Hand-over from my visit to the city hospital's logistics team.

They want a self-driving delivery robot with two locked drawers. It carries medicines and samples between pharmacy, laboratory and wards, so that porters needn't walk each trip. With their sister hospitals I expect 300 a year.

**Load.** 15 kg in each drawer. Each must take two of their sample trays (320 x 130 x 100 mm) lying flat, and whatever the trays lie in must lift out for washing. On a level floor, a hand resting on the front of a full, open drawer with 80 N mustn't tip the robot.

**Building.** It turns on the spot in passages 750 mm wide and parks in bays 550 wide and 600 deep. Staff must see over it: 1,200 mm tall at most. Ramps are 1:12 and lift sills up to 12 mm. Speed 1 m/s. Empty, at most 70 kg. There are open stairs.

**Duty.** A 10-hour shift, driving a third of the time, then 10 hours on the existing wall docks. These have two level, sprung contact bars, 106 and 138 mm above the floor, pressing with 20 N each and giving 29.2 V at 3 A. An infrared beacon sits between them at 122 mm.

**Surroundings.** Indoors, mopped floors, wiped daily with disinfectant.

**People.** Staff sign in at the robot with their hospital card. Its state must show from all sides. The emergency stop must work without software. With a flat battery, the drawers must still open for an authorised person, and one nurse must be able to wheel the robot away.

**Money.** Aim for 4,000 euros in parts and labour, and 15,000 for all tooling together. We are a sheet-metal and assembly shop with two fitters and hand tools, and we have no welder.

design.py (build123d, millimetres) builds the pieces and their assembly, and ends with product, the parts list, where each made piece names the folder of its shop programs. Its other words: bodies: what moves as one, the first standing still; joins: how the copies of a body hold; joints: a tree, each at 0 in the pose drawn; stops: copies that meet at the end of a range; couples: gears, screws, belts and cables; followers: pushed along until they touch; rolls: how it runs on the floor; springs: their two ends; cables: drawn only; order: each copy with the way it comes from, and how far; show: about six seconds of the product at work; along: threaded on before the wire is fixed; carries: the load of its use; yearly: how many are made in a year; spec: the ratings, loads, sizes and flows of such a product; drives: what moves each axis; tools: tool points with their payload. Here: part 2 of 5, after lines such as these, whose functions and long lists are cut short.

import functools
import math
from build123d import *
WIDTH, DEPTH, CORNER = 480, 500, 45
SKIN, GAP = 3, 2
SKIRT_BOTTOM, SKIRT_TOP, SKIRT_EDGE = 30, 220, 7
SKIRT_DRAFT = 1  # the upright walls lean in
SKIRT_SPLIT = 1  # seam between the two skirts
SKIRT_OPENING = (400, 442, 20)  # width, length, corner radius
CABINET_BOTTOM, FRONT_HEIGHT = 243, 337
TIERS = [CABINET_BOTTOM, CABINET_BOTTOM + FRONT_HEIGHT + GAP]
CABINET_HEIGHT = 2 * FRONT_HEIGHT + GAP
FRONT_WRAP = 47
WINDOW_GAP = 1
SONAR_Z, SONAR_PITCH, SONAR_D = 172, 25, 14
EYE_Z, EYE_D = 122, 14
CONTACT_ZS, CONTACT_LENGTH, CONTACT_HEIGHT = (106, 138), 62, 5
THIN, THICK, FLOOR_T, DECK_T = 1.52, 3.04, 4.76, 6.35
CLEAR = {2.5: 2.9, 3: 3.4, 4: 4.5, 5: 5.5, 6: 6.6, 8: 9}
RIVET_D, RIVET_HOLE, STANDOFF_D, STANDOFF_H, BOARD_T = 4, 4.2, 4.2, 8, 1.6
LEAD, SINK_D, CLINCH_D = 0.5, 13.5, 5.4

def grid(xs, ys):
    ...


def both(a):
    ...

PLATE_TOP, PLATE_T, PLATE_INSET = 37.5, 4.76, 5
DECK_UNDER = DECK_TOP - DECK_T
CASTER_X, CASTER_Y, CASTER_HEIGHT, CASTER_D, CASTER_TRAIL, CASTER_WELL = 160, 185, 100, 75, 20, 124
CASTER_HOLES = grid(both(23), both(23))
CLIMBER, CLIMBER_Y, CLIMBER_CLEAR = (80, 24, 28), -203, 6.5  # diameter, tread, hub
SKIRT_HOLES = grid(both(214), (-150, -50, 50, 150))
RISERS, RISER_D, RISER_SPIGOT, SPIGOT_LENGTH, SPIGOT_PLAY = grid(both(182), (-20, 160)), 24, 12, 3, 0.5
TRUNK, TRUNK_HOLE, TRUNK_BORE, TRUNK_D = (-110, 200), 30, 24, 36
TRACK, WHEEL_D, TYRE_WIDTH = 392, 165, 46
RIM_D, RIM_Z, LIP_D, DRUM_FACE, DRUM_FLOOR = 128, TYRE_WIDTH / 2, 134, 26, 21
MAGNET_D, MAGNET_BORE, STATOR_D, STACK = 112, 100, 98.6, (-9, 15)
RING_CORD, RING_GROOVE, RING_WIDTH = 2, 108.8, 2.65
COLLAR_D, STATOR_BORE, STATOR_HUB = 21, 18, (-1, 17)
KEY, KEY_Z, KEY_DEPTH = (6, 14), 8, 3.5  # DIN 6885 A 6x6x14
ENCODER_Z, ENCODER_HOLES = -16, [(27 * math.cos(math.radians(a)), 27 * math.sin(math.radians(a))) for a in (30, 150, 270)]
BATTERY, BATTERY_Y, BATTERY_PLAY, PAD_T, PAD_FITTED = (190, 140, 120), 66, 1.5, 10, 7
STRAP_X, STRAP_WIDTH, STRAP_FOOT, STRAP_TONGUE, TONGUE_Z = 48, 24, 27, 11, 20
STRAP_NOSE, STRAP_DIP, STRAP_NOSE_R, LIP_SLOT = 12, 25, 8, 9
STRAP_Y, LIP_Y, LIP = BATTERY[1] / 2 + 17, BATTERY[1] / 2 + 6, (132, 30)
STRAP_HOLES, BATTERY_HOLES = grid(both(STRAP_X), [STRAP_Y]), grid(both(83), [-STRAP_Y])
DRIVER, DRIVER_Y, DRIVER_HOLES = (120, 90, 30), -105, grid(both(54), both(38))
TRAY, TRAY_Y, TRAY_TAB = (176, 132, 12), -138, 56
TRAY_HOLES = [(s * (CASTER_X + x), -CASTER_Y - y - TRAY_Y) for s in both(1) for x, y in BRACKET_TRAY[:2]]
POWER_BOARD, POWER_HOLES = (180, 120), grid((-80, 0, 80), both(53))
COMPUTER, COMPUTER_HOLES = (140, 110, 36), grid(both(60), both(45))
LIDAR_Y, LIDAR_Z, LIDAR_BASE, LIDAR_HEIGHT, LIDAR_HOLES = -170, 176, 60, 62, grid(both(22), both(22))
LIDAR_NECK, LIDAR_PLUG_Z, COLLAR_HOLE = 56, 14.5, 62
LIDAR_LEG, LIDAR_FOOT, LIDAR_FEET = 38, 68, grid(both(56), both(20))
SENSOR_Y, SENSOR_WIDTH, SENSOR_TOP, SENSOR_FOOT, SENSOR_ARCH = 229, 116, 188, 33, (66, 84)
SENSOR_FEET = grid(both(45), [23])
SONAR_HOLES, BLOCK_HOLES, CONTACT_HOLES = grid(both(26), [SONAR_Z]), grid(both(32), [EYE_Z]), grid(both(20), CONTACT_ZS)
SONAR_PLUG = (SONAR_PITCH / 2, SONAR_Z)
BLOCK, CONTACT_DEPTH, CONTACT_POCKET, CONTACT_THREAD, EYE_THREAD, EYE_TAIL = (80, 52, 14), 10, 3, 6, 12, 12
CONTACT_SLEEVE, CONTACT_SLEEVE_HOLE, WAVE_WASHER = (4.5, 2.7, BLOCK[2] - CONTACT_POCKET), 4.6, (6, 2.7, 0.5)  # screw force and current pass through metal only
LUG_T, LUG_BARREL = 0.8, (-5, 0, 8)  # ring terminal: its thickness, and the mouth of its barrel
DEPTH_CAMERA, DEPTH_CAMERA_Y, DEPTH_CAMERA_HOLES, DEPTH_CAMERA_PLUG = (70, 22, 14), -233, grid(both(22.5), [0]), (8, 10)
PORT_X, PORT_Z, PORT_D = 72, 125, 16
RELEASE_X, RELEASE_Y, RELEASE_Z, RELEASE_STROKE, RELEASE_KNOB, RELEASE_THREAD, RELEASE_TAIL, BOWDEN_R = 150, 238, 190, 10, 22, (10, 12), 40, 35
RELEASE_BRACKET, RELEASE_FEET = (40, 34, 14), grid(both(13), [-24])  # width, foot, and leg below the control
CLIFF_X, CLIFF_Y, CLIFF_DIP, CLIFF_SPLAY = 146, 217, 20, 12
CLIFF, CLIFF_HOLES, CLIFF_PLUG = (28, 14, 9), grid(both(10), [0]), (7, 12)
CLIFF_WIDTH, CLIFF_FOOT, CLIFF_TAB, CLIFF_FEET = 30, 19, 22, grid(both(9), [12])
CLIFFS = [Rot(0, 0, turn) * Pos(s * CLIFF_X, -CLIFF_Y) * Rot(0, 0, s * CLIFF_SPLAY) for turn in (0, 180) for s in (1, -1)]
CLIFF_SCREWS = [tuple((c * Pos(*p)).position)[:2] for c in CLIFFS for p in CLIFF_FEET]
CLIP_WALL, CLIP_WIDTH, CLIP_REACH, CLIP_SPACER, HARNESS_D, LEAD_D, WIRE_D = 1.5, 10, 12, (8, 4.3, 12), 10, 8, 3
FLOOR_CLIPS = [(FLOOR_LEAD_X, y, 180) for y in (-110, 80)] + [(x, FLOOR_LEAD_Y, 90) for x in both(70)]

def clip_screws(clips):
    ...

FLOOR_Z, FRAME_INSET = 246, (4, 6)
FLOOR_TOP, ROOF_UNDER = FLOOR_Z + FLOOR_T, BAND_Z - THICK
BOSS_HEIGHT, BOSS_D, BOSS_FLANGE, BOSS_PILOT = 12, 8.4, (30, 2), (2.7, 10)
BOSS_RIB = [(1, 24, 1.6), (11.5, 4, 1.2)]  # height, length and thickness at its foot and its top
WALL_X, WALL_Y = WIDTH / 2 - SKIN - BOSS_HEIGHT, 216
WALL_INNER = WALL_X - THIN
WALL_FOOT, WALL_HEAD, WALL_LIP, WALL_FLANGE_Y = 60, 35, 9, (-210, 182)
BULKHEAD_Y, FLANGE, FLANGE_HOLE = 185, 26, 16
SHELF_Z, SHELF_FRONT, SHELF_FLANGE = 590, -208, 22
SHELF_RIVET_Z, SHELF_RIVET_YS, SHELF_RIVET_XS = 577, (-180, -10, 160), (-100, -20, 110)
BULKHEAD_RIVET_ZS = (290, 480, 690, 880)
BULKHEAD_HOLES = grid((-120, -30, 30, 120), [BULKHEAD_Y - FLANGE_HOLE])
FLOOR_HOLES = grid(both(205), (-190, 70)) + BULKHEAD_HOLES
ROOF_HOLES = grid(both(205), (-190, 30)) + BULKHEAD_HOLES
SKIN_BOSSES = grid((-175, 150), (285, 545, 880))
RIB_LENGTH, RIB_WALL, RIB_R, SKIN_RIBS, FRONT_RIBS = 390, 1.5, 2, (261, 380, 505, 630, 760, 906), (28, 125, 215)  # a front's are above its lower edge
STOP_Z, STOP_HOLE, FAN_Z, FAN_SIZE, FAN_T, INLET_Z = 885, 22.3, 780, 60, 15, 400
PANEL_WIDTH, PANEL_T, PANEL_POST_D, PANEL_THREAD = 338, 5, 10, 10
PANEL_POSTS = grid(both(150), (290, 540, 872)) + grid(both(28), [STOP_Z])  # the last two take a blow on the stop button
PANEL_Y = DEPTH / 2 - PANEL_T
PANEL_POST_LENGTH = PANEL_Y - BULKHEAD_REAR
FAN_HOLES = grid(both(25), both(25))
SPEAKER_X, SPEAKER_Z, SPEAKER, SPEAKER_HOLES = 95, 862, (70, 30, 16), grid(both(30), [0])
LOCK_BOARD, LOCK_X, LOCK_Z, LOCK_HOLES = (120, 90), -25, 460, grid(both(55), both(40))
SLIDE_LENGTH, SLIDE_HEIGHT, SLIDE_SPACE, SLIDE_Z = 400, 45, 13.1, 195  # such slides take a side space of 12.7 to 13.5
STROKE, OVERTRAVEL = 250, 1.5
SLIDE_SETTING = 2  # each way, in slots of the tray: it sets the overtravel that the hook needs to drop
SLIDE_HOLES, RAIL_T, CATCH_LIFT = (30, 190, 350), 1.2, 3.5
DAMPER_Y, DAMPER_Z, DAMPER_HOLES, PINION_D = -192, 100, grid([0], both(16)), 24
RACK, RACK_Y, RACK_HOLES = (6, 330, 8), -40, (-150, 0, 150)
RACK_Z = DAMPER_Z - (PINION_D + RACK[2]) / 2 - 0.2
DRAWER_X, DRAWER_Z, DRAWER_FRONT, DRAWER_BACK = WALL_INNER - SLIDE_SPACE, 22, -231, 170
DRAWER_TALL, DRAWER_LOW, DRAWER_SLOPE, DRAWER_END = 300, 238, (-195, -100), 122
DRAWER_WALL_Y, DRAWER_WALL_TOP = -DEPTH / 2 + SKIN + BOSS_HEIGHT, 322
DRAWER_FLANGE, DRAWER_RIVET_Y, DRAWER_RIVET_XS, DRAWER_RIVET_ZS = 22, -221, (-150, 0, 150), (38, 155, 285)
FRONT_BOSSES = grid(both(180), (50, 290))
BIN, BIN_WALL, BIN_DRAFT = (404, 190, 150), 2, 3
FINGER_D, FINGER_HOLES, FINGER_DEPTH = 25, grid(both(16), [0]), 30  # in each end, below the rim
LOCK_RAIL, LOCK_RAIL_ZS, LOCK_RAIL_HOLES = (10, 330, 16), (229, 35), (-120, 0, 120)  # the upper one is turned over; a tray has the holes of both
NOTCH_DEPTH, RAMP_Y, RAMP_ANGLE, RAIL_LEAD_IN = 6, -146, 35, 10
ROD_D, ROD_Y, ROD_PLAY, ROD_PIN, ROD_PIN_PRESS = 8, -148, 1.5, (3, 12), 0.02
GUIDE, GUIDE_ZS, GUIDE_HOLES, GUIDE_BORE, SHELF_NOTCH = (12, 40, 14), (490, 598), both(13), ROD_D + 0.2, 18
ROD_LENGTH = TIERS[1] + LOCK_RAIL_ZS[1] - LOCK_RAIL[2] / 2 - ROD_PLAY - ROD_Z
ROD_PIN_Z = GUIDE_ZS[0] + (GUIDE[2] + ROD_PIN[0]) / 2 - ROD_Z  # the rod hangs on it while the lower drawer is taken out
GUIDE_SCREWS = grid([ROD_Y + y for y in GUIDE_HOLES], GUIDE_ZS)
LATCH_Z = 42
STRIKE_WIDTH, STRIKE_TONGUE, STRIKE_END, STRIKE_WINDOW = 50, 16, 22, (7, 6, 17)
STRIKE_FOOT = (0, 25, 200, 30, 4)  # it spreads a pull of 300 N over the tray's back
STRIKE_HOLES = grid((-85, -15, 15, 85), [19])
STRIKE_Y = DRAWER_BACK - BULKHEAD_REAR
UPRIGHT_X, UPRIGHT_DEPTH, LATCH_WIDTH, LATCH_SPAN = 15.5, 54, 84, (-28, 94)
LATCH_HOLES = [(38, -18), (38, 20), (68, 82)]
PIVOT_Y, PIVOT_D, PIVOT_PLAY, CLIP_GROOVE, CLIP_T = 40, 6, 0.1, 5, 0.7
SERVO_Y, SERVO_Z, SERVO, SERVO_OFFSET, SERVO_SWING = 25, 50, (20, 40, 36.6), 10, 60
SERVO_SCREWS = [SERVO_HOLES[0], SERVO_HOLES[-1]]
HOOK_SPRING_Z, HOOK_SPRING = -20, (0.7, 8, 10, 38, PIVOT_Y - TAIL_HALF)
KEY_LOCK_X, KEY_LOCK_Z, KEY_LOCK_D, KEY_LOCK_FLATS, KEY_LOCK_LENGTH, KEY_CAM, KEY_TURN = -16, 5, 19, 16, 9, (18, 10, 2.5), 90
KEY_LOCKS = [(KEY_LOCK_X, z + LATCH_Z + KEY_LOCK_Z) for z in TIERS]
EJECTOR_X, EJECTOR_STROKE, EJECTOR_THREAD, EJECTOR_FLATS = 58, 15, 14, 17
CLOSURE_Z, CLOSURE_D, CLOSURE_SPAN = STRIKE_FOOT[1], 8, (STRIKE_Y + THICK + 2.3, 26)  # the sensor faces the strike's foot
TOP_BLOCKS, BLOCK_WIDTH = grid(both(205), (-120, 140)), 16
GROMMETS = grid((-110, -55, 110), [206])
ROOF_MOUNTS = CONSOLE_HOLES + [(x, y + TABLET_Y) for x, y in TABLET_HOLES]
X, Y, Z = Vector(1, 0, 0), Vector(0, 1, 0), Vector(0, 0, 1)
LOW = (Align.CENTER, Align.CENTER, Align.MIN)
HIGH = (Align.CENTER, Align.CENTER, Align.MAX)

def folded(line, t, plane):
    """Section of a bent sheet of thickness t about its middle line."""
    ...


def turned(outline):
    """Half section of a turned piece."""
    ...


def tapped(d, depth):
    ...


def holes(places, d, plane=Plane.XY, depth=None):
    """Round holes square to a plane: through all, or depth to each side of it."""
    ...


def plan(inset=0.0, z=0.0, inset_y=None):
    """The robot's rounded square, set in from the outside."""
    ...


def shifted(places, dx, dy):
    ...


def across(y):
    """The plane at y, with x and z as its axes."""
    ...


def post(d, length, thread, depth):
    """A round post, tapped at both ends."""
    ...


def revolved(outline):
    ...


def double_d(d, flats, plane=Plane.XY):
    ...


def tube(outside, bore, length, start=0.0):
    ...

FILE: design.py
def make_stator():
    with BuildPart() as stator:
        with BuildSketch(Plane.XY.offset(STACK[0])):
            Circle(STATOR_D / 2)
            Circle(STATOR_D / 2 - 2, mode=Mode.SUBTRACT)
            with PolarLocations(STATOR_D / 2, 27, start_angle=180 / 27):
                Rectangle(6, 2, mode=Mode.SUBTRACT)
            with PolarLocations(40.5, 27):
                Rectangle(15, 4)
            Circle(34)
            Circle(29, mode=Mode.SUBTRACT)
        extrude(amount=STACK[1] - STACK[0])
        with Locations((0, 0, sum(STACK) / 2)), PolarLocations(40.5, 27):
            Box(11, 7.4, STACK[1] - STACK[0] + 7)  # coils
        add(tube(60, STATOR_BORE, 4, 9))
        add(tube(30, STATOR_BORE, STATOR_HUB[1] - STATOR_HUB[0], STATOR_HUB[0]))
        with Locations((0, STATOR_BORE / 2, KEY_Z)):
            Box(KEY[0], 5.6, 20, mode=Mode.SUBTRACT)
        with Locations((0, 27, 0.5)):
            Box(14, 6, 19)  # phase terminals
        with Locations(*[(x, y, ENCODER_Z) for x, y in ENCODER_HOLES]):
            Cylinder(3, 26, align=LOW)
        holes(ENCODER_HOLES, 2.5, Plane.XY.offset(ENCODER_Z), 7)
    return stator.part


def make_magnet_ring():
    with BuildPart() as ring:
        with BuildSketch(Plane.XY.offset(STACK[0])):
            Circle(MAGNET_D / 2 - 0.02)
            Circle(MAGNET_BORE / 2 + 2.5, mode=Mode.SUBTRACT)
            with PolarLocations(MAGNET_BORE / 2 + 1.5, 30):
                Rectangle(3, 9.5)
        extrude(amount=STACK[1] - STACK[0])
    return ring.part


def make_encoder_board():
    with BuildPart() as board:
        add(tube(90, 48, BOARD_T, ENCODER_Z - BOARD_T))
        holes(ENCODER_HOLES, CLEAR[2.5])
        with Locations((0, 0, ENCODER_Z - BOARD_T)), PolarLocations(40, 3, start_angle=90):
            Box(5, 5, 1.5, align=HIGH)
        with Locations((0, 26.5, ENCODER_Z)):
            Box(12, 4, 6, align=LOW)
    return board.part


def make_key():
    with BuildPart() as key:
        with BuildSketch(across(STATOR_BORE / 2 - KEY_DEPTH)), Locations((0, KEY_Z)):
            SlotOverall(KEY[1], KEY[0], rotation=90)
        extrude(amount=KEY[0], dir=Y)
    return key.part


def make_tyre():
    with BuildPart() as tyre:
        add(tube(WHEEL_D, RIM_D + 0.04, TYRE_WIDTH, -RIM_Z))
        fillet(tyre.edges().filter_by(GeomType.CIRCLE).group_by(SortBy.RADIUS)[-1], 8)
        for z in (-9, 0, 9):
            add(tube(WHEEL_D + 2, WHEEL_D - 4, 2, z - 1), mode=Mode.SUBTRACT)
    return tyre.part


def bearing_rings(bore, outside, width, split):
    with BuildPart() as outer:
        add(tube(outside, split, width))
        chamfer(outer.edges().filter_by(GeomType.CIRCLE).group_by(SortBy.RADIUS)[-1], 0.3)
    return tube(split, bore, width), outer.part


def make_o_ring():
    with BuildPart() as ring:
        Torus((MAGNET_D - RING_CORD) / 2, RING_CORD / 2)
    return ring.part


# ================================================================ caster, on the floor under its swivel
SWIVEL_Z = CASTER_HEIGHT - 8


def make_caster_plate():
    with BuildPart() as plate:
        with BuildSketch(Plane.XY.offset(CASTER_HEIGHT)):
            RectangleRounded(60, 60, 6)
        extrude(amount=-3)
        holes(CASTER_HOLES, 6.5, Plane.XY.offset(CASTER_HEIGHT))
        revolve(turned([(0, SWIVEL_Z + 5), (44, SWIVEL_Z + 5), (44, SWIVEL_Z, 1.5), (10, SWIVEL_Z), (10, SWIVEL_Z - 5), (18, SWIVEL_Z - 5), (18, SWIVEL_Z - 8, 1), (0, SWIVEL_Z - 8)]), Axis.Z)
    return plate.part


def make_caster_fork():
    with BuildPart() as fork:
        add(tube(44, 10.1, 4.9, SWIVEL_Z - 4.9))
        for x in (-15.5, 13):
            with BuildSketch(Plane.YZ.offset(x)):
                Polygon((-14, SWIVEL_Z - 4), (CASTER_TRAIL - 9, CASTER_D / 2), (CASTER_TRAIL + 9, CASTER_D / 2), (15, SWIVEL_Z - 4), align=None)
                with Locations((CASTER_TRAIL, CASTER_D / 2)):
                    Circle(9)
            extrude(amount=2.5)
        with Locations((0, CASTER_TRAIL, CASTER_D / 2)):
            Cylinder(4, 35, rotation=(0, 90, 0))
    return fork.part


def plain_wheel(d, tread, hub):
    half = [(8.1, hub / 2), (16, hub / 2), (18, tread / 2 - 2), (d - 19, tread / 2 - 2), (d - 17, tread / 2), (d, tread / 2)]
    with BuildPart() as wheel:
        revolve(turned([(dia, -z) for dia, z in half] + half[::-1]), Axis.Z)
        fillet(wheel.edges().filter_by(GeomType.CIRCLE).group_by(SortBy.RADIUS)[-1], 5)
    return wheel.part


def make_caster_wheel():
    return plain_wheel(CASTER_D, 24, 25.8)


def make_climbing_wheel():
    return plain_wheel(*CLIMBER)


# ================================================================ electrics of the base
def make_battery_tray():
    x = BATTERY[0] / 2 + 2 + THIN / 2
    with BuildPart() as tray:
        extrude(folded([(-x, 22), (-x, THIN / 2), (x, THIN / 2), (x, 22)], THIN, Plane.XZ), BATTERY[1] / 2, both=True)
        extrude(folded([(-LIP_Y, LIP[1]), (-LIP_Y, THIN / 2), (0, THIN / 2)], THIN, Plane.YZ), LIP[0] / 2, both=True)
        with BuildSketch():
            with Locations((0, STRAP_Y - STRAP_FOOT)):
                RectangleRounded(2 * STRAP_X + STRAP_WIDTH + 4, 2 * STRAP_FOOT + 20, 2)
            with Locations(*shifted(BATTERY_HOLES, 0, 10)):
                RectangleRounded(22, 40, 2)
        extrude(amount=THIN)
        slots = [(x, TONGUE_Z + 2 * THIN - LIP_SLOT / 2, STRAP_WIDTH + 2, LIP_SLOT, 0.5) for x in both(STRAP_X)]
        extrude(openings(slots, across(-LIP_Y)), THIN, both=True, mode=Mode.SUBTRACT)
        holes(BATTERY_HOLES + STRAP_HOLES, CLEAR[5])
    return tray.part


def make_battery_strap():
    y, top, end = BATTERY[1] / 2 + BATTERY_PLAY + THIN / 2, BATTERY[2] + PAD_FITTED + THIN / 2, BATTERY[1] / 2 + STRAP_FOOT
    kink = Vector(-BATTERY[1] / 2 - STRAP_TONGUE, TONGUE_Z + THIN / 2)
    tongue = [kink - Vector(STRAP_NOSE, 0).rotate(Axis.Z, STRAP_DIP), kink, (-y, kink.Y)]
    with BuildPart() as strap:
        extrude(folded([*tongue, (-y, top), (y, top), (y, THIN / 2), (end, THIN / 2)], THIN, Plane.YZ), STRAP_WIDTH / 2, both=True)
        fillet(strap.faces().sort_by(Axis.Y)[0].edges().sort_by(SortBy.LENGTH)[:2], STRAP_NOSE_R)
        holes([(0, STRAP_Y)], CLEAR[5])
    return strap.part


def make_electronics_tray():
    y = TRAY[1] / 2 - THIN / 2
    with BuildPart() as tray:
        extrude(folded([(-y, -TRAY[2]), (-y, THIN / 2), (y, THIN / 2), (y, -TRAY[2])], THIN, Plane.YZ), TRAY[0] / 2, both=True)
        with BuildSketch(), Locations((0, (TRAY_HOLES[0][1] + TRAY_HOLES[1][1]) / 2)):
            RectangleRounded(2 * TRAY_HOLES[-1][0] + 16, TRAY_TAB, 5)
        extrude(amount=THIN)
        holes(TRAY_HOLES, CLEAR[3])
        holes(POWER_HOLES, STANDOFF_D)
    return tray.part


def board(size, places):
    with BuildPart() as laminate:
        with BuildSketch():
            Rectangle(*size)
        extrude(amount=BOARD_T)
        holes(places, 3.2)
    return laminate.part


def make_power_board():
    return board(POWER_BOARD, POWER_HOLES)


def make_lock_board():
    return board(LOCK_BOARD, LOCK_HOLES)


def make_lidar_bracket():
    low, high = -THICK / 2, DECK_UNDER - LIDAR_Z - THICK / 2
    line = [(-LIDAR_FOOT, high), (-LIDAR_LEG, high), (-LIDAR_LEG, low), (LIDAR_LEG, low), (LIDAR_LEG, high), (LIDAR_FOOT, high)]
    with BuildPart() as bracket:
        extrude(folded(line, THICK, Plane.XZ), LIDAR_BASE / 2, both=True)
        holes(LIDAR_HOLES, CLEAR[3])
        holes(LIDAR_FEET, CLEAR[4])
    return bracket.part


def make_sensor_bracket():
    """Its face is y = 0, and heights are the robot's."""
    line = [(THICK / 2, SENSOR_TOP), (THICK / 2, PLATE_TOP + THICK / 2), (SENSOR_FOOT, PLATE_TOP + THICK / 2)]
    with BuildPart() as bracket:
        extrude(folded(line, THICK, Plane.YZ), SENSOR_WIDTH / 2, both=True)
        fillet(bracket.edges().filter_by(Axis.Y).group_by(Axis.Z)[-1], 6)
        extrude(openings([(0, 0, SENSOR_ARCH[0], 2 * SENSOR_ARCH[1], 6)], Plane.XZ), SENSOR_FOOT, dir=Y, mode=Mode.SUBTRACT)  # over the climbing wheel
        holes(SENSOR_FEET, CLEAR[5])
        holes(SONAR_HOLES + BLOCK_HOLES, CLEAR[4], Plane.XZ)
        holes([SONAR_PLUG], 12, Plane.XZ)
        holes(CONTACT_HOLES + [(0, EYE_Z)], 16, Plane.XZ)
    return bracket.part


def make_contact_block():
    """z points forward from the bracket's face, y up from the dock eye."""
    with BuildPart() as block:
        with BuildSketch():
            RectangleRounded(*BLOCK[:2], 4)
        extrude(amount=BLOCK[2])
        with BuildSketch(Plane.XY.offset(BLOCK[2])), Locations(*[(0, z - EYE_Z) for z in CONTACT_ZS]):
            SlotOverall(CONTACT_LENGTH + 0.2, CONTACT_HEIGHT + 0.2)
        extrude(amount=-CONTACT_POCKET, mode=Mode.SUBTRACT)
        holes(shifted(CONTACT_HOLES, 0, -EYE_Z), CONTACT_SLEEVE_HOLE)
        holes(shifted(BLOCK_HOLES, 0, -EYE_Z), 4)
        holes([(0, 0)], EYE_THREAD)
    return block.part


def make_charging_contact():
    with BuildPart() as contact:
        with BuildSketch():
            SlotOverall(CONTACT_LENGTH, CONTACT_HEIGHT)
        extrude(amount=CONTACT_DEPTH)
        with Locations(*[Pos(x, 0, 0) * Rot(180, 0, 0) for x in both(CONTACT_HOLES[-1][0])]):
            add(tapped(2.5, CONTACT_THREAD), mode=Mode.SUBTRACT)
    return contact.part


def make_ring_terminal():
    offset, _, length = LUG_BARREL
    with BuildPart() as lug:
        with BuildSketch():
            Circle(2.8)
            Rectangle(-offset, 3, align=(Align.MAX, Align.CENTER))
            Circle(1.35, mode=Mode.SUBTRACT)
        extrude(amount=LUG_T)
        with Locations((offset, 0, 0)):
            Cylinder(1.7, length, align=LOW)
    return lug.part


def case(size, r=3):
    """The housing of a bought unit, standing on z = 0."""
    with BuildPart() as housing:
        with BuildSketch():
            RectangleRounded(*size[:2], r)
        extrude(amount=size[2])
    return housing.part


SOCKET, SOCKET_OUT = 9, 4


def sockets(places):
    """Keyed sockets that stand out of a housing."""
    with Locations(*places):
        Box(2 * SOCKET_OUT, 2 * SOCKET_OUT, SOCKET)


BATTERY_LEADS, BATTERY_DATA = [(dx - 20, BATTERY[1] / 2, 90) for dx in both(3.6)], (20, BATTERY[1] / 2, 90)
DRIVER_SOCKETS = {"supply": (35, DRIVER[1] / 2, 18), "enable": (12, DRIVER[1] / 2, 18), "bus": (-20, DRIVER[1] / 2, 18), "phases": (48, 29, 18), "encoder": (48, 17, 18)}
COMPUTER_SOCKETS = {"lidar": (0, -55, 16), "supply": (54, -55, 16), "bus": (-20, -55, 16), "trunk": (-40, 55, 16), "camera": (-20, 55, 16)}
TABLET_SOCKETS = {"left speaker": (-62, 45, 21), "left antenna": (-50, 45, 21), "trunk": (-38, 45, 21), "supply": (-20, 45, 21), "link": (-5, 45, 21),
                  "right antenna": (50, 45, 21), "right speaker": (62, 45, 21), "display": (-20, -45, 21), "camera": (0, -45, 21), "reader": (40, -45, 21)}


def make_battery():
    with BuildPart() as pack:
        add(case(BATTERY, 6))
        sockets([*BATTERY_LEADS, BATTERY_DATA])
    return pack.part


def make_motor_driver():
    with BuildPart() as driver:
        add(case((*DRIVER[:2], 4)))
        add(case((2 * DRIVER_SOCKETS["phases"][0], *DRIVER[1:])))
        holes(DRIVER_HOLES, CLEAR[4])
        with Locations((0, 0, DRIVER[2])), GridLocations(10, 0, 8, 1):
            Box(4, DRIVER[1], 8, mode=Mode.SUBTRACT)
        sockets([DRIVER_SOCKETS["bus"], DRIVER_SOCKETS["enable"], *[(Vector(DRIVER_SOCKETS["supply"]) + X * dx) for dx in both(3.6)]])
        sockets([(s * x, y, z) for x, y, z in (DRIVER_SOCKETS[name] for name in ("phases", "encoder")) for s in both(1)])
    return driver.part


def make_navigation_computer():
    with BuildPart() as computer:
        add(case(COMPUTER, 5))
        with GridLocations(10, 0, 12, 1):
            Box(4, COMPUTER[1], 10, mode=Mode.SUBTRACT)
        holes(COMPUTER_HOLES, 4, Plane.XY.offset(COMPUTER[2]), 8)
        sockets(COMPUTER_SOCKETS.values())
    return computer.part


def make_lidar():
    with BuildPart() as lidar:
        add(case((LIDAR_BASE, LIDAR_BASE, 28), 7))
        revolve(turned([(0, 28), (LIDAR_NECK, 28), (LIDAR_NECK, 46), (53, 46), (50, 58), (52, 58), (52, LIDAR_HEIGHT, 1.5), (0, LIDAR_HEIGHT)]), Axis.Z)
        holes(LIDAR_HOLES, 3, depth=7)
        sockets([(0, LIDAR_BASE / 2, LIDAR_PLUG_Z)])
    return lidar.part


def make_lidar_collar():
    """It grips the lidar's neck, and stands as high over the deck as the skirts do."""
    bore, top = LIDAR_NECK - 1.4, DECK_T + SKIN
    return revolved([(bore, -2, 0.8), (COLLAR_HOLE + 1, -2), (COLLAR_HOLE + 4, 0), (COLLAR_HOLE, 0), (COLLAR_HOLE, DECK_T), (COLLAR_HOLE + 8, DECK_T), (COLLAR_HOLE + 8, top, 2), (bore, top)])


def make_sonar():
    """z points out from the bracket's face."""
    with BuildPart() as sonar:
        add(case((62, 24, 10)))
        with Locations(*grid(both(SONAR_PITCH / 2), [0])):
            Cylinder(SONAR_D / 2, 18, align=LOW)
        holes(shifted(SONAR_HOLES, 0, -SONAR_Z), 4, depth=7)
        with Locations((SONAR_PLUG[0], 0, 0)):
            Cylinder(4, 6, align=HIGH)
    return sonar.part


def make_dock_eye():
    """It looks along z."""
    return revolved([(0, -EYE_TAIL), (9, -EYE_TAIL), (9, 0), (EYE_THREAD, 0), (EYE_THREAD, BLOCK[2]), (EYE_D, BLOCK[2]), (EYE_D, 19, 1), (0, 19)])


CLIFF_SEAT = Pos(0, 0, THIN / 2) * Rot(CLIFF_DIP, 0, 0) * Pos(0, CLIFF[1] / 2 - CLIFF_TAB, -THIN / 2)


def make_cliff_bracket():
    """Its foot lies on z = 0, and its tab dips toward -y through a notch in the cabinet's floor."""
    kink = Vector(0, THIN / 2)
    with BuildPart() as bracket:
        extrude(folded([kink - Vector(CLIFF_TAB, 0).rotate(Axis.Z, CLIFF_DIP), kink, (CLIFF_FOOT, THIN / 2)], THIN, Plane.YZ), CLIFF_WIDTH / 2, both=True)
        fillet(bracket.edges().filter_by(Axis.Z), 3)
        holes(CLIFF_FEET, CLEAR[3])
        holes(CLIFF_HOLES, CLEAR[3], Plane(CLIFF_SEAT), 2 * THIN)
        holes([(0, 0)], CLIFF_PLUG[0] + 1, Plane(CLIFF_SEAT), 2 * THIN)
    return bracket.part


def make_cliff_sensor():
    """It hangs under z = 0 and looks along -y; its plug takes the lead in and on."""
    with BuildPart() as sensor:
        Box(*CLIFF, align=HIGH)
        fillet(sensor.edges().filter_by(Axis.Y), 1.5)
        holes(grid(both(4), [-CLIFF[2] / 2]), 5, across(-CLIFF[1] / 2), 0.5)
        holes(CLIFF_HOLES, 3, depth=7)
        Cylinder(CLIFF_PLUG[0] / 2, CLIFF_PLUG[1], align=LOW)
    return sensor.part


def make_release_bracket():
    """Its face is y = 0, and heights are the robot's."""
    (width, foot, leg), top = RELEASE_BRACKET, DECK_UNDER - THICK / 2
    with BuildPart() as bracket:
        extrude(folded([(-THICK / 2, RELEASE_Z - leg), (-THICK / 2, top), (-foot, top)], THICK, Plane.YZ), width / 2, both=True)
        fillet(bracket.edges().filter_by(Axis.Y).group_by(Axis.Z)[0], 6)
        holes(RELEASE_FEET, CLEAR[4], Plane.XY.offset(top), THICK)
        holes([(0, RELEASE_Z)], RELEASE_THREAD[0] + 0.3, across(0), 2 * THICK)
    return bracket.part


RELEASE_COLLAR, RELEASE_SLUG = 9, (6.4, -34, 4)  # the slug on the knob's stem: diameter, z and length


def make_release_control():
    """z points out of the bracket; its collar fills the window in the skirt."""
    (thread, length), (slug, z, high) = RELEASE_THREAD, RELEASE_SLUG
    room = [(5.1, z + high + RELEASE_STROKE), (slug + 0.1, z + high + RELEASE_STROKE), (slug + 0.1, z), (2, z)]
    return revolved([(2, -RELEASE_TAIL), (8.5, -RELEASE_TAIL, 1), (8.5, -length), (thread, -length), (thread, 0), (RELEASE_KNOB, 0), (RELEASE_KNOB, RELEASE_COLLAR, 1), (5.1, RELEASE_COLLAR), *room])


def make_release_knob():  # its twist lock is left out
    (slug, z, high), grip = RELEASE_SLUG, RELEASE_COLLAR + 11
    return revolved([(0, z), (slug, z), (slug, z + high), (5, z + high), (5, grip - 3), (RELEASE_KNOB, grip), (RELEASE_KNOB, grip + 7, 1.5), (0, grip + 7)])


def p_clip(d):  # band and lining are drawn as one
    """It lies on z = 0 with its loop along y, and its tab points along x."""
    with BuildPart() as clip:
        with BuildSketch():
            with Locations((CLIP_REACH / 2, 0)):
                Rectangle(CLIP_REACH, CLIP_WIDTH)
            with Locations((CLIP_REACH, 0)):
                Circle(CLIP_WIDTH / 2)
                Circle(CLEAR[4] / 2, mode=Mode.SUBTRACT)
        extrude(amount=CLIP_WALL)
        with Locations((0, 0, d / 2 + CLIP_WALL)):
            Cylinder(d / 2 + CLIP_WALL, CLIP_WIDTH, rotation=(90, 0, 0))
        holes([(0, d / 2 + CLIP_WALL)], d + 0.05, Plane.XZ)
    return clip.part


def make_depth_camera():
    """It hangs under z = 0 and looks along -y; its angled plug stands through the cabinet's floor."""
    width, depth, height = DEPTH_CAMERA
    with BuildPart() as camera:
        Box(*DEPTH_CAMERA, align=HIGH)
        fillet(camera.edges().filter_by(Axis.Y), 3)
        holes(grid((-25, -8, 8, 25), [-height / 2]), 7, across(-depth / 2), 0.5)
        holes(DEPTH_CAMERA_HOLES, 3, depth=7)
        Cylinder(DEPTH_CAMERA_PLUG[0] / 2, DEPTH_CAMERA_PLUG[1], align=LOW)
    return camera.part


def make_power_switch():
    return revolved([(0, -28), (13, -28), (13, -16), (PORT_D, -16), (PORT_D, 0), (20, 0), (20, 2, 1), (13, 2), (13, 3, 0.4), (0, 3)])


def make_charge_socket():
    with BuildPart() as socket:
        revolve(turned([(0, -28), (13, -28), (13, -16), (PORT_D, -16), (PORT_D, 0), (20, 0), (20, 2, 1), (12, 2), (12, -6), (0, -6)]), Axis.Z)
        with Locations((0, 0, -6)), PolarLocations(3, 2):
            Cylinder(1.2, 6, align=LOW)
    return socket.part


# ================================================================ skirts
def skirt_body(inset=0.0, below=0.0):
    """The base's outside, or with inset the room in it; below runs it on under the lower edge."""
    top, lean = SKIRT_TOP - inset, math.tan(math.radians(SKIRT_DRAFT))
    with BuildPart() as body:
        extrude(plan(inset - below * lean, SKIRT_BOTTOM - below), top - SKIRT_BOTTOM + below, taper=SKIRT_DRAFT)
        fillet(body.edges().group_by(Axis.Z)[-1], SKIRT_EDGE - inset)
    return body.part


def skirt_face(z):
    """How far the skirt's front and rear stand from the middle at height z."""
    return DEPTH / 2 - (z - SKIRT_BOTTOM) * math.tan(math.radians(SKIRT_DRAFT))


def rimmed(face, rim=WINDOW_GAP, r=None):
    """An outline all round a unit's face: middle, width, height and corner radius; without r its ends are round."""
    x, y, w, h = face
    return x, y, w + 2 * rim, h + 2 * rim, r or h / 2 + rim


# Openings in the skirts' upright faces
SONAR_WINDOWS = [rimmed((x, SONAR_Z, SONAR_D, SONAR_D)) for x in both(SONAR_PITCH / 2)]
FRONT_WINDOWS = SONAR_WINDOWS + [rimmed((0, EYE_Z, EYE_D, EYE_D))] + [rimmed((0, z, CONTACT_LENGTH, CONTACT_HEIGHT)) for z in CONTACT_ZS]
REAR_WINDOWS = SONAR_WINDOWS + [(x, PORT_Z, PORT_D + 0.4, PORT_D + 0.4, PORT_D / 2 + 0.2) for x in both(PORT_X)]
REAR_WINDOWS += [rimmed((x, RELEASE_Z, RELEASE_KNOB, RELEASE_KNOB)) for x in both(RELEASE_X)]


def openings(windows, plane):
    with BuildSketch(plane) as sketch:
        for x, y, w, h, r in windows:
            with Locations((x, y)):
                if w == h == 2 * r:
                    Circle(r)
                elif h == 2 * r:
                    SlotOverall(w, h)
                else:
                    RectangleRounded(w, h, r)
    return sketch.sketch


def skirt(windows):
    """Half of the base's cover, with its face toward -y."""
    with BuildPart() as half:
        add(skirt_body())
        add(skirt_body(SKIN, 1), mode=Mode.SUBTRACT)
        split(bisect_by=across(-SKIRT_SPLIT / 2), keep=Keep.TOP)
        extrude(openings([(0, 0, *SKIRT_OPENING)], Plane.XY.offset(SKIRT_TOP)), -2 * SKIN, mode=Mode.SUBTRACT)
        extrude(openings(windows, across(-DEPTH / 2)), 3 * SKIN, dir=Y, mode=Mode.SUBTRACT)
        holes([p for p in SKIRT_HOLES if p[1] < 0], CLEAR[4], Plane.XY.offset(SKIRT_TOP), 2 * SKIN)
    return half.part


def make_front_skirt():
    return skirt(FRONT_WINDOWS)


def make_rear_skirt():
    return skirt(REAR_WINDOWS)

# ================================================================ cabinet frame; upright sheets keep the robot's heights
def make_cabinet_floor():
    with BuildPart() as floor:
        extrude(plan(FRAME_INSET[0], 0, FRAME_INSET[1]), FLOOR_T)
        with BuildSketch(), Locations(*CLIFFS), Locations((0, 1 - CLIFF_TAB)):
            RectangleRounded(CLIFF_WIDTH + 3, 2 * CLIFF_TAB, 2)
        extrude(amount=FLOOR_T, mode=Mode.SUBTRACT)
        holes(RISERS, RISER_SPIGOT)
        holes([TRUNK], TRUNK_HOLE)
        holes(FLOOR_HOLES + clip_screws(FLOOR_CLIPS), 4)
        holes(CLIFF_SCREWS, 3)
        holes(shifted(DEPTH_CAMERA_HOLES, 0, DEPTH_CAMERA_Y), CLEAR[3])
        holes([(0, DEPTH_CAMERA_Y)], DEPTH_CAMERA_PLUG[0] + 1)
    return floor.part


def make_roof():
    with BuildPart() as roof:
        extrude(plan(FRAME_INSET[0], 0, FRAME_INSET[1]), THICK)
        holes(ROOF_HOLES + ROOF_MOUNTS, CLINCH_D)
        holes(TOP_BLOCKS, CLEAR[4])
        holes(GROMMETS, TRUNK_HOLE)
        with BuildSketch(), Locations((28, 214)), GridLocations(12, 0, 9, 1):
            SlotOverall(36, 6, rotation=90)  # vents
        extrude(amount=THICK, mode=Mode.SUBTRACT)
    return roof.part


RAIL_NUTS = shifted(grid(SLIDE_HOLES, TIERS), -WALL_Y, SLIDE_Z)
DAMPER_NUTS = [p for z in TIERS for p in shifted(DAMPER_HOLES, DAMPER_Y, z + DAMPER_Z)]


def side_wall(nuts, screws=()):
    x, low, high = WALL_X - THIN / 2, FLOOR_TOP + THIN / 2, ROOF_UNDER - THIN / 2
    right = lambda places: [p for p in places if p[0] > WALL_X - WALL_FOOT]
    with BuildPart() as wall:
        extrude(folded([(WALL_X - WALL_FOOT, low), (x, low), (x, high), (WALL_X - WALL_HEAD, high)], THIN, across(WALL_FLANGE_Y[0])), WALL_FLANGE_Y[1] - WALL_FLANGE_Y[0], dir=Y)
        extrude(folded([(WALL_X + WALL_LIP, -WALL_Y), (x, -WALL_Y), (x, WALL_Y)], THIN, Plane.XY.offset(FLOOR_TOP + 6)), ROOF_UNDER - FLOOR_TOP - 12, dir=Z)
        holes(right(RISERS), CLEAR[8], Plane.XY.offset(low), THIN)
        holes(right(FLOOR_HOLES), CLEAR[4], Plane.XY.offset(low), THIN)
        holes(right(ROOF_HOLES + TOP_BLOCKS), CLEAR[4], Plane.XY.offset(high), THIN)
        holes([*SKIN_BOSSES, *screws], CLEAR[4], Plane.YZ)
        holes(nuts, CLINCH_D, Plane.YZ)
        holes(grid(SHELF_RIVET_YS, [SHELF_RIVET_Z]) + grid([BULKHEAD_Y + FLANGE_HOLE], BULKHEAD_RIVET_ZS), RIVET_HOLE, Plane.YZ)
    return wall.part


def make_right_wall():
    return side_wall(RAIL_NUTS + DAMPER_NUTS)


def make_left_wall():
    with BuildPart() as wall:
        add(side_wall(RAIL_NUTS, GUIDE_SCREWS))
        mirror(about=Plane.YZ, mode=Mode.REPLACE)
    return wall.part


LOCK_STANDOFFS = [(LOCK_X - x, LOCK_Z + y) for x, y in LOCK_HOLES]
SPRING_POSTS = [(0, z + LATCH_Z + HOOK_SPRING_Z) for z in TIERS]


def make_bulkhead():
    x, y, low, high = WALL_INNER - THIN / 2, BULKHEAD_Y + THIN / 2, FLOOR_TOP + THIN / 2, ROOF_UNDER - THIN / 2
    with BuildPart() as bulkhead:
        extrude(folded([(BULKHEAD_Y - FLANGE, low), (y, low), (y, high), (BULKHEAD_Y - FLANGE, high)], THIN, Plane.YZ), WALL_X - WALL_FOOT - 5, both=True)
        extrude(folded([(-x, BULKHEAD_Y + FLANGE), (-x, y), (x, y), (x, BULKHEAD_Y + FLANGE)], THIN, Plane.XY.offset(FLOOR_TOP + 6)), ROOF_UNDER - FLOOR_TOP - 12, dir=Z)
        holes(BULKHEAD_HOLES, CLEAR[4], Plane.XY.offset(low), ROOF_UNDER)
        holes(grid([BULKHEAD_Y + FLANGE_HOLE], BULKHEAD_RIVET_ZS), RIVET_HOLE, Plane.YZ)
        holes(grid(SHELF_RIVET_XS, [SHELF_RIVET_Z]), RIVET_HOLE, Plane.XZ)
        holes(PANEL_POSTS, CLEAR[4], Plane.XZ)
        holes(LOCK_STANDOFFS + SPRING_POSTS, STANDOFF_D, Plane.XZ)
        for z in (tier + LATCH_Z for tier in TIERS):
            holes(shifted(LATCH_HOLES, 0, z), CLEAR[3], Plane.XZ)
            holes([(EJECTOR_X, z)], EJECTOR_THREAD + 1, Plane.XZ)
            holes([(EJECTOR_X, z + CLOSURE_Z)], CLOSURE_D + 1, Plane.XZ)
            extrude(openings([(0, z, STRIKE_TONGUE + 3, THICK + 4, 1.5)], across(y)), THIN, both=True, mode=Mode.SUBTRACT)
    return bulkhead.part


def make_shelf():
    x, top, low = WALL_INNER - THIN / 2, SHELF_Z - THIN / 2, SHELF_Z - SHELF_FLANGE
    front, rear = SHELF_FRONT + THIN / 2, BULKHEAD_Y - THIN / 2
    with BuildPart() as shelf:
        extrude(folded([(-x, low), (-x, top), (x, top), (x, low)], THIN, across(SHELF_FRONT + 5)), BULKHEAD_Y - SHELF_FRONT - 10, dir=Y)
        extrude(folded([(front, low), (front, top), (rear, top), (rear, low)], THIN, Plane.YZ), WALL_INNER - 5, both=True)
        extrude(openings([(-WALL_INNER, ROD_Y, 2 * GUIDE[0], SHELF_NOTCH, 2)], Plane.XY.offset(low)), SHELF_FLANGE, mode=Mode.SUBTRACT)  # for the interlock's rod
        holes(grid(SHELF_RIVET_YS, [SHELF_RIVET_Z]), RIVET_HOLE, Plane.YZ)
        holes(grid(SHELF_RIVET_XS, [SHELF_RIVET_Z]), RIVET_HOLE, across(rear), THIN)
    return shelf.part


def make_panel_post():
    return post(PANEL_POST_D, PANEL_POST_LENGTH, 4, PANEL_THREAD)


def make_cable_clip():  # its latch is drawn as a closed loop
    with BuildPart() as clip:
        with BuildSketch(Plane.XZ), Locations((0, 18)):
            RectangleRounded(28, 36, 6)
            RectangleRounded(24, 32, 4, mode=Mode.SUBTRACT)
        extrude(amount=4, both=True)
        add(case((28, 20, 2)))
    return clip.part


def make_grommet():
    return revolved([(TRUNK_BORE, -3, 0.8), (TRUNK_HOLE - 1, -3), (TRUNK_HOLE + 2, 0), (TRUNK_HOLE, 0), (TRUNK_HOLE, THICK), (TRUNK_D, THICK), (TRUNK_D, THICK + 2, 0.8), (TRUNK_BORE, THICK + 2, 0.8)])


# ================================================================ skins
def skin(low, high, height):
    """The part of the cabinet's outside that lies between two corners of a box in plan."""
    with BuildPart() as panel:
        with BuildSketch():
            add(plan())
            add(plan(SKIN), mode=Mode.SUBTRACT)
            with Locations(low):
                Rectangle(high[0] - low[0], high[1] - low[1], align=Align.MIN, mode=Mode.INTERSECT)
        extrude(amount=height)
    return panel.part


def make_drawer_front():
    return skin((-WIDTH, -DEPTH), (WIDTH, -DEPTH / 2 + FRONT_WRAP), FRONT_HEIGHT)


def make_side_skin():
    return skin((PANEL_WIDTH / 2 + GAP, -DEPTH / 2 + FRONT_WRAP + GAP), (WIDTH, DEPTH), CABINET_HEIGHT)


def make_panel_rib():
    with BuildPart() as rib:
        with BuildSketch():
            RectangleRounded(BOSS_HEIGHT, BOSS_HEIGHT, RIB_R)
            RectangleRounded(BOSS_HEIGHT - 2 * RIB_WALL, BOSS_HEIGHT - 2 * RIB_WALL, RIB_R - RIB_WALL, mode=Mode.SUBTRACT)
        extrude(amount=RIB_LENGTH / 2, both=True)
    return rib.part


def make_rear_panel():
    with BuildPart() as panel:
        with BuildSketch(across(PANEL_Y)):
            with Locations((0, CABINET_BOTTOM + CABINET_HEIGHT / 2)):
                Rectangle(PANEL_WIDTH, CABINET_HEIGHT)
            with Locations((0, FAN_Z)), GridLocations(0, 8, 1, 7):
                SlotOverall(38, 4, mode=Mode.SUBTRACT)
            with Locations(*grid(both(SPEAKER_X), [INLET_Z])), GridLocations(0, 8, 1, 4):
                SlotOverall(60, 4, mode=Mode.SUBTRACT)
            with Locations(*grid(both(SPEAKER_X), [SPEAKER_Z])), GridLocations(0, 8, 1, 3):
                SlotOverall(42, 4, mode=Mode.SUBTRACT)
        extrude(amount=PANEL_T, dir=Y)
        holes(PANEL_POSTS + shifted(FAN_HOLES, 0, FAN_Z), CLEAR[4], across(PANEL_Y))
        holes([p for x in both(SPEAKER_X) for p in shifted(SPEAKER_HOLES, x, SPEAKER_Z)], CLEAR[4], across(PANEL_Y))
        holes([(0, STOP_Z)], STOP_HOLE, across(PANEL_Y))  # IEC 60947-5-1, 22 mm
        for x, z in KEY_LOCKS:  # 19 mm cam lock, 16 across flats
            extrude(double_d(KEY_LOCK_D + 0.3, KEY_LOCK_FLATS + 0.3, across(PANEL_Y).shift_origin((x, PANEL_Y, z))), PANEL_T, dir=Y, mode=Mode.SUBTRACT)
    return panel.part


def make_key_lock():
    """z points out of the panel."""
    with BuildPart() as lock:
        extrude(double_d(KEY_LOCK_D, KEY_LOCK_FLATS), -KEY_LOCK_LENGTH)
        revolve(turned([(0, 0), (23, 0), (23, 3, 1.5), (0, 3)]), Axis.Z)
        Hole(6)
        holes([(0, 0)], 14, Plane.XY.offset(3), 2)
    return lock.part


CAM_SEAT, CAM_SQUARE = -KEY_LOCK_LENGTH - 0.1, 6


def make_key_plug():
    with BuildPart() as plug:
        revolve(turned([(0, CAM_SEAT), (11.9, CAM_SEAT), (11.9, 1.1), (13.9, 1.1), (13.9, 3), (0, 3)]), Axis.Z)
        with Locations((0, 0, CAM_SEAT)):
            Box(CAM_SQUARE, CAM_SQUARE, KEY_CAM[2] - 0.3, align=HIGH)
        holes([(0, 0)], 4, Plane.XY.offset(CAM_SEAT), 4.5)
        with Locations((0, 0, 3)):
            Box(2, 8, 6, align=HIGH, mode=Mode.SUBTRACT)  # keyway
    return plug.part


def make_key_cam():
    """It points up while the key is out."""
    reach, width, t = KEY_CAM
    with BuildPart() as cam:
        with BuildSketch(Plane.XY.offset(CAM_SEAT)):
            Circle(7.5)
            with Locations((0, reach / 2)):
                RectangleRounded(width, reach, 1.5)
            Rectangle(CAM_SQUARE + 0.1, CAM_SQUARE + 0.1, mode=Mode.SUBTRACT)
        extrude(amount=-t)
    return cam.part


def make_bond_boss():
    with BuildPart() as boss:
        with BuildSketch():
            Circle(BOSS_FLANGE[0] / 2)
        extrude(amount=BOSS_FLANGE[1], taper=2)
        with BuildSketch():
            Circle(BOSS_D / 2)
        extrude(amount=BOSS_HEIGHT, taper=1)
        for angle in (0, 90):
            for z, length, width in BOSS_RIB:
                with BuildSketch(Plane.XY.offset(z)):
                    Rectangle(length, width, rotation=angle)
            loft()
        foot = boss.faces().filter_by(Axis.Z).sort_by(Axis.Z)[1].inner_wires()[0].edges()
        roots = boss.faces().filter_by(GeomType.CONE).filter_by_position(Axis.Z, BOSS_FLANGE[1], BOSS_HEIGHT).edges().filter_by(lambda e: e.length > 5 and 0.3 < min(abs(e.center().X), abs(e.center().Y)) < 1)
        fillet(foot + roots, 0.6)
        with BuildSketch(Plane.XY.offset(BOSS_HEIGHT)):
            Circle(BOSS_PILOT[0] / 2)
        extrude(amount=-BOSS_PILOT[1], taper=0.5, mode=Mode.SUBTRACT)
    return boss.part


def make_stop_button():
    """z points out of the panel."""
    with BuildPart() as button:
        revolve(turned([(0, -16), (22, -16), (22, 0), (30, 0), (30, 8), (22, 10), (22, 16), (40, 18), (40, 25, 3), (0, 27)]), Axis.Z)
        with Locations((0, 0, -16)):
            Box(14, 14, 28, align=HIGH)  # contact block
    return button.part


def make_fan():
    with BuildPart() as fan:
        add(case((FAN_SIZE, FAN_SIZE, FAN_T), 4))
        Hole(28.5)
        holes(FAN_HOLES, 4.3)
        with Locations((0, 0, 1)):
            Cylinder(12, 14, align=LOW)
        with Locations((0, 0, 14)), PolarLocations(20, 4):
            Box(19, 3, 2)
        with Locations((0, 0, 7)), PolarLocations(19, 7):
            Box(16, 13, 1, rotation=(35, 0, 0))
    return fan.part


def make_speaker():
    with BuildPart() as speaker:
        add(case(SPEAKER))
        extrude(openings([(0, 0, 46, 22, 11)], Plane.XY), 2, mode=Mode.SUBTRACT)
        holes(SPEAKER_HOLES, 4, depth=7)
    return speaker.part


# ================================================================ drawers; heights above the tier's lower edge
def make_drawer_tray():
    x, low, back = DRAWER_X - THIN / 2, DRAWER_Z + THIN / 2, DRAWER_BACK - THIN / 2
    with BuildPart() as tray:
        extrude(folded([(-x, DRAWER_TALL), (-x, low), (x, low), (x, DRAWER_TALL)], THIN, across(DRAWER_FRONT)), DRAWER_BACK - DRAWER_FRONT - 5, dir=Y)
        with BuildSketch(Plane.YZ):
            Polygon((DRAWER_SLOPE[0], DRAWER_TALL), (DRAWER_SLOPE[1], DRAWER_LOW), (DRAWER_BACK, DRAWER_LOW), (DRAWER_BACK, DRAWER_TALL), align=None)
        extrude(amount=WALL_X, both=True, mode=Mode.SUBTRACT)
        fillet(tray.edges().filter_by(Axis.X).filter_by(lambda e: e.center().Z > DRAWER_LOW - 1), 8)
        extrude(folded([(0, low), (back, low), (back, DRAWER_END)], THIN, Plane.YZ), DRAWER_X - 5, both=True)
        fillet(tray.edges().filter_by(Axis.Y).filter_by_position(Axis.Z, DRAWER_END - 1, DRAWER_END + 1), 8)
        with BuildSketch(Plane.YZ), Locations(*[(y - WALL_Y, SLIDE_Z) for y in SLIDE_HOLES]):
            SlotCenterToCenter(2 * SLIDE_SETTING, CLEAR[4])
        extrude(amount=WALL_X, both=True, mode=Mode.SUBTRACT)
        holes([(RACK_Y + y, RACK_Z) for y in RACK_HOLES], CLEAR[3], Plane.YZ.offset(x), THIN)
        holes(grid(LOCK_RAIL_HOLES, LOCK_RAIL_ZS), CLEAR[3], Plane.YZ.offset(-x), THIN)
        holes(grid([DRAWER_RIVET_Y], DRAWER_RIVET_ZS), RIVET_HOLE, Plane.YZ)
        holes(grid(DRAWER_RIVET_XS, [DRAWER_RIVET_Y]), RIVET_HOLE, Plane.XY.offset(low), THIN)
        holes(shifted(STRIKE_HOLES, 0, LATCH_Z), CLEAR[3], Plane.XZ)
    return tray.part


def make_drawer_wall():
    x, y, top, low = DRAWER_X - 1.5 * THIN, DRAWER_WALL_Y + THIN / 2, DRAWER_WALL_TOP - THIN / 2, DRAWER_Z + 1.5 * THIN
    end = DRAWER_WALL_Y + DRAWER_FLANGE
    with BuildPart() as wall:
        extrude(folded([(-x, end), (-x, y), (x, y), (x, end)], THIN, Plane.XY.offset(DRAWER_Z + 7)), DRAWER_WALL_TOP - DRAWER_Z - 12, dir=Z)
        extrude(folded([(end, low), (y, low), (y, top), (DRAWER_WALL_Y - BOSS_HEIGHT + 1, top)], THIN, Plane.YZ), WIDTH / 2 - CORNER + 5, both=True)
        holes(grid(DRAWER_RIVET_XS, [DRAWER_RIVET_Y]), RIVET_HOLE, Plane.XY.offset(low), THIN)
        holes(grid([DRAWER_RIVET_Y], DRAWER_RIVET_ZS), RIVET_HOLE, Plane.YZ)
        holes(FRONT_BOSSES, CLEAR[4], Plane.XZ)
    return wall.part


def bin_body(inset=0.0, below=0.0):
    """The bin's outside, upside down on z = 0, or with inset the room in it."""
    grow = below * math.tan(math.radians(BIN_DRAFT)) - inset
    with BuildPart() as body:
        with BuildSketch(Plane.XY.offset(-below)):
            RectangleRounded(BIN[0] + 2 * grow, BIN[1] + 2 * grow, 36 + grow)
        extrude(amount=BIN[2] - inset + below, taper=BIN_DRAFT)
        fillet(body.edges().group_by(Axis.Z)[-1], 16 - inset)
    return body.part


BIN_ENDS = [Plane((s * (BIN[0] / 2 - FINGER_DEPTH * math.tan(math.radians(BIN_DRAFT))), 0, FINGER_DEPTH), x_dir=Y * s, z_dir=(X * s).rotate(Axis.Y, -s * BIN_DRAFT)) for s in both(1)]


def make_bin():
    with BuildPart() as tub:
        add(bin_body())
        add(bin_body(BIN_WALL, 1), mode=Mode.SUBTRACT)
        for end in BIN_ENDS:
            holes(FINGER_HOLES, FINGER_D, end, 2 * BIN_WALL)
    return tub.part


def make_slide_outer():
    """x points away from the wall, y from the front end; the ball cages ride in it."""
    with BuildPart() as rail:
        with BuildSketch(Plane.XZ):
            Rectangle(10, SLIDE_HEIGHT, align=(Align.MIN, Align.CENTER))
            with Locations((RAIL_T, 0)):
                Rectangle(10, SLIDE_HEIGHT - 2 * RAIL_T, align=(Align.MIN, Align.CENTER), mode=Mode.SUBTRACT)
            with Locations(*grid([6.5], both(16.75))):
                Circle(4.7)
            Rectangle(12, SLIDE_HEIGHT, align=(Align.MIN, Align.CENTER), mode=Mode.INTERSECT)
        extrude(amount=SLIDE_LENGTH, dir=Y)
        with Locations((4, SLIDE_LENGTH - 1.25, 0)):
            Box(7, 2.5, 8)  # end stop
        holes(grid(SLIDE_HOLES, [0]), CLEAR[4], Plane.YZ)
    return rail.part


def make_slide_catch():
    """It ends the stroke; pushed aside, it lets the drawer in or out."""
    end = SLIDE_LENGTH - STROKE - OVERTRAVEL - 6.5
    with BuildPart() as catch:
        with BuildSketch(Plane.XY.offset(1)):
            Polygon((RAIL_T, end - 45), (3, end - 45), (3, end - 16), (7.5, end - 8), (7.5, end), (RAIL_T, end), align=None)
        extrude(amount=4)
    return catch.part


def make_slide_inner():
    length = SLIDE_LENGTH - 2.5 - OVERTRAVEL
    with BuildPart() as rail:
        with BuildSketch(Plane.XZ):
            with Locations((SLIDE_SPACE, 0)):
                Rectangle(10.6, 27, align=(Align.MAX, Align.CENTER))
            with Locations((SLIDE_SPACE - RAIL_T, 0)):
                Rectangle(10, 21, align=(Align.MAX, Align.CENTER), mode=Mode.SUBTRACT)
            with Locations(*grid([6.5], both(16.75))):
                Circle(4.75, mode=Mode.SUBTRACT)
        extrude(amount=length, dir=Y)
        with Locations((9, length - 2, 0)):
            Box(7, 4, 8)  # stop lug
        with BuildSketch(Plane.YZ.offset(SLIDE_SPACE)), Locations(*grid(SLIDE_HOLES, [0])):
            Circle(3.5)
        extrude(amount=-4.5)
        holes(grid(SLIDE_HOLES, [0]), 4, Plane.YZ)
    return rail.part


def make_damper():
    """z points away from the wall."""
    with BuildPart() as damper:
        with BuildSketch():
            SlotOverall(42, 12, rotation=90)
        extrude(amount=2)
        Cylinder(10, SLIDE_SPACE - RACK[0] - 0.1, align=LOW)
        holes(DAMPER_HOLES, CLEAR[4])
        holes([(0, 0)], 5.1, Plane.XY.offset(SLIDE_SPACE), SLIDE_SPACE - 1)
    return damper.part


def make_damper_pinion():  # its teeth and the rack's are left out
    face = SLIDE_SPACE - RACK[0]
    return revolved([(0, 1.1), (5, 1.1), (5, face), (PINION_D, face), (PINION_D, SLIDE_SPACE - 1.5), (0, SLIDE_SPACE - 1.5)])


def make_damper_rack():
    with BuildPart() as rack:
        Box(*RACK)
        holes(grid(RACK_HOLES, [0]), 3, Plane.YZ)
    return rack.part


# ================================================================ interlock
def make_interlock_rail():
    """Its notch lies at the front and looks up; the slope at its rear lifts the rod when the drawer is put in."""
    (width, length, height), slope = LOCK_RAIL, math.tan(math.radians(RAMP_ANGLE))
    end, top = length / 2, height / 2
    with BuildPart() as rail:
        with BuildSketch(Plane.YZ):
            Polygon((-end, -top), (end, -top), (end, top - RAIL_LEAD_IN * slope), (end - RAIL_LEAD_IN, top), (RAMP_Y + NOTCH_DEPTH / slope, top),
                    (RAMP_Y, top - NOTCH_DEPTH), (-end, top - NOTCH_DEPTH), align=None)
        extrude(amount=width / 2, both=True)
        holes(grid(LOCK_RAIL_HOLES, [0]), 3, Plane.YZ)
    return rail.part


def make_interlock_rod():
    with BuildPart() as rod:
        with BuildSketch(Plane.XZ):
            with Locations((0, ROD_LENGTH / 2)):
                SlotOverall(ROD_LENGTH, ROD_D, rotation=90)
            split(bisect_by=Plane.YZ)
        revolve(axis=Axis.Z)
        holes([(0, ROD_PIN_Z)], ROD_PIN[0] - ROD_PIN_PRESS, Plane.XZ)
    return rod.part


def make_interlock_guide():
    with BuildPart() as guide:
        Box(*GUIDE)
        holes([(0, 0)], GUIDE_BORE)
        holes(grid(GUIDE_HOLES, [0]), 4, Plane.YZ)
    return guide.part


# ================================================================ latch
def make_strike():
    y, (width, near, far) = STRIKE_Y + THICK / 2, STRIKE_WINDOW
    with BuildPart() as strike:
        extrude(folded([(y, STRIKE_FOOT[1]), (y, 0), (STRIKE_END, 0)], THICK, Plane.YZ), STRIKE_WIDTH / 2, both=True)
        extrude(openings([STRIKE_FOOT], across(y)), THICK / 2, both=True)
        with BuildSketch():
            with Locations(*grid(both(STRIKE_WIDTH / 2 + STRIKE_TONGUE / 2), [STRIKE_END - 4])):
                RectangleRounded(STRIKE_WIDTH, 2 * STRIKE_END, 1.5)
            with Locations((0, (near + far) / 2)):
                RectangleRounded(width, far - near, 1)
        extrude(amount=THICK, both=True, mode=Mode.SUBTRACT)
        holes(STRIKE_HOLES, 3, Plane.XZ)
    return strike.part


def make_latch_bracket():
    x = UPRIGHT_X + THICK / 2
    with BuildPart() as bracket:
        extrude(folded([(LATCH_WIDTH, THICK / 2), (x, THICK / 2), (x, UPRIGHT_DEPTH)], THICK, Plane.XY.offset(LATCH_SPAN[0])), LATCH_SPAN[1] - LATCH_SPAN[0], dir=Z)
        fillet(bracket.edges().filter_by(Axis.X).group_by(Axis.Y)[-1] + bracket.edges().filter_by(Axis.Y).group_by(Axis.X)[-1], 6)
        extrude(openings([(SERVO_Y, SERVO_Z + SERVO_OFFSET, SERVO[0] + 1, SERVO[1] + 1, 1.5)], Plane.YZ.offset(x)), THICK, both=True, mode=Mode.SUBTRACT)
        holes(SERVO_SCREWS, 3, Plane.YZ)
        holes([(PIVOT_Y, 0)], 6.2, Plane.YZ)
        holes(LATCH_HOLES, 3, Plane.XZ)
        holes([(EJECTOR_X, 0)], EJECTOR_THREAD + 0.3, Plane.XZ)
        holes([(EJECTOR_X, CLOSURE_Z)], CLOSURE_D, Plane.XZ)  # M8x1
    return bracket.part
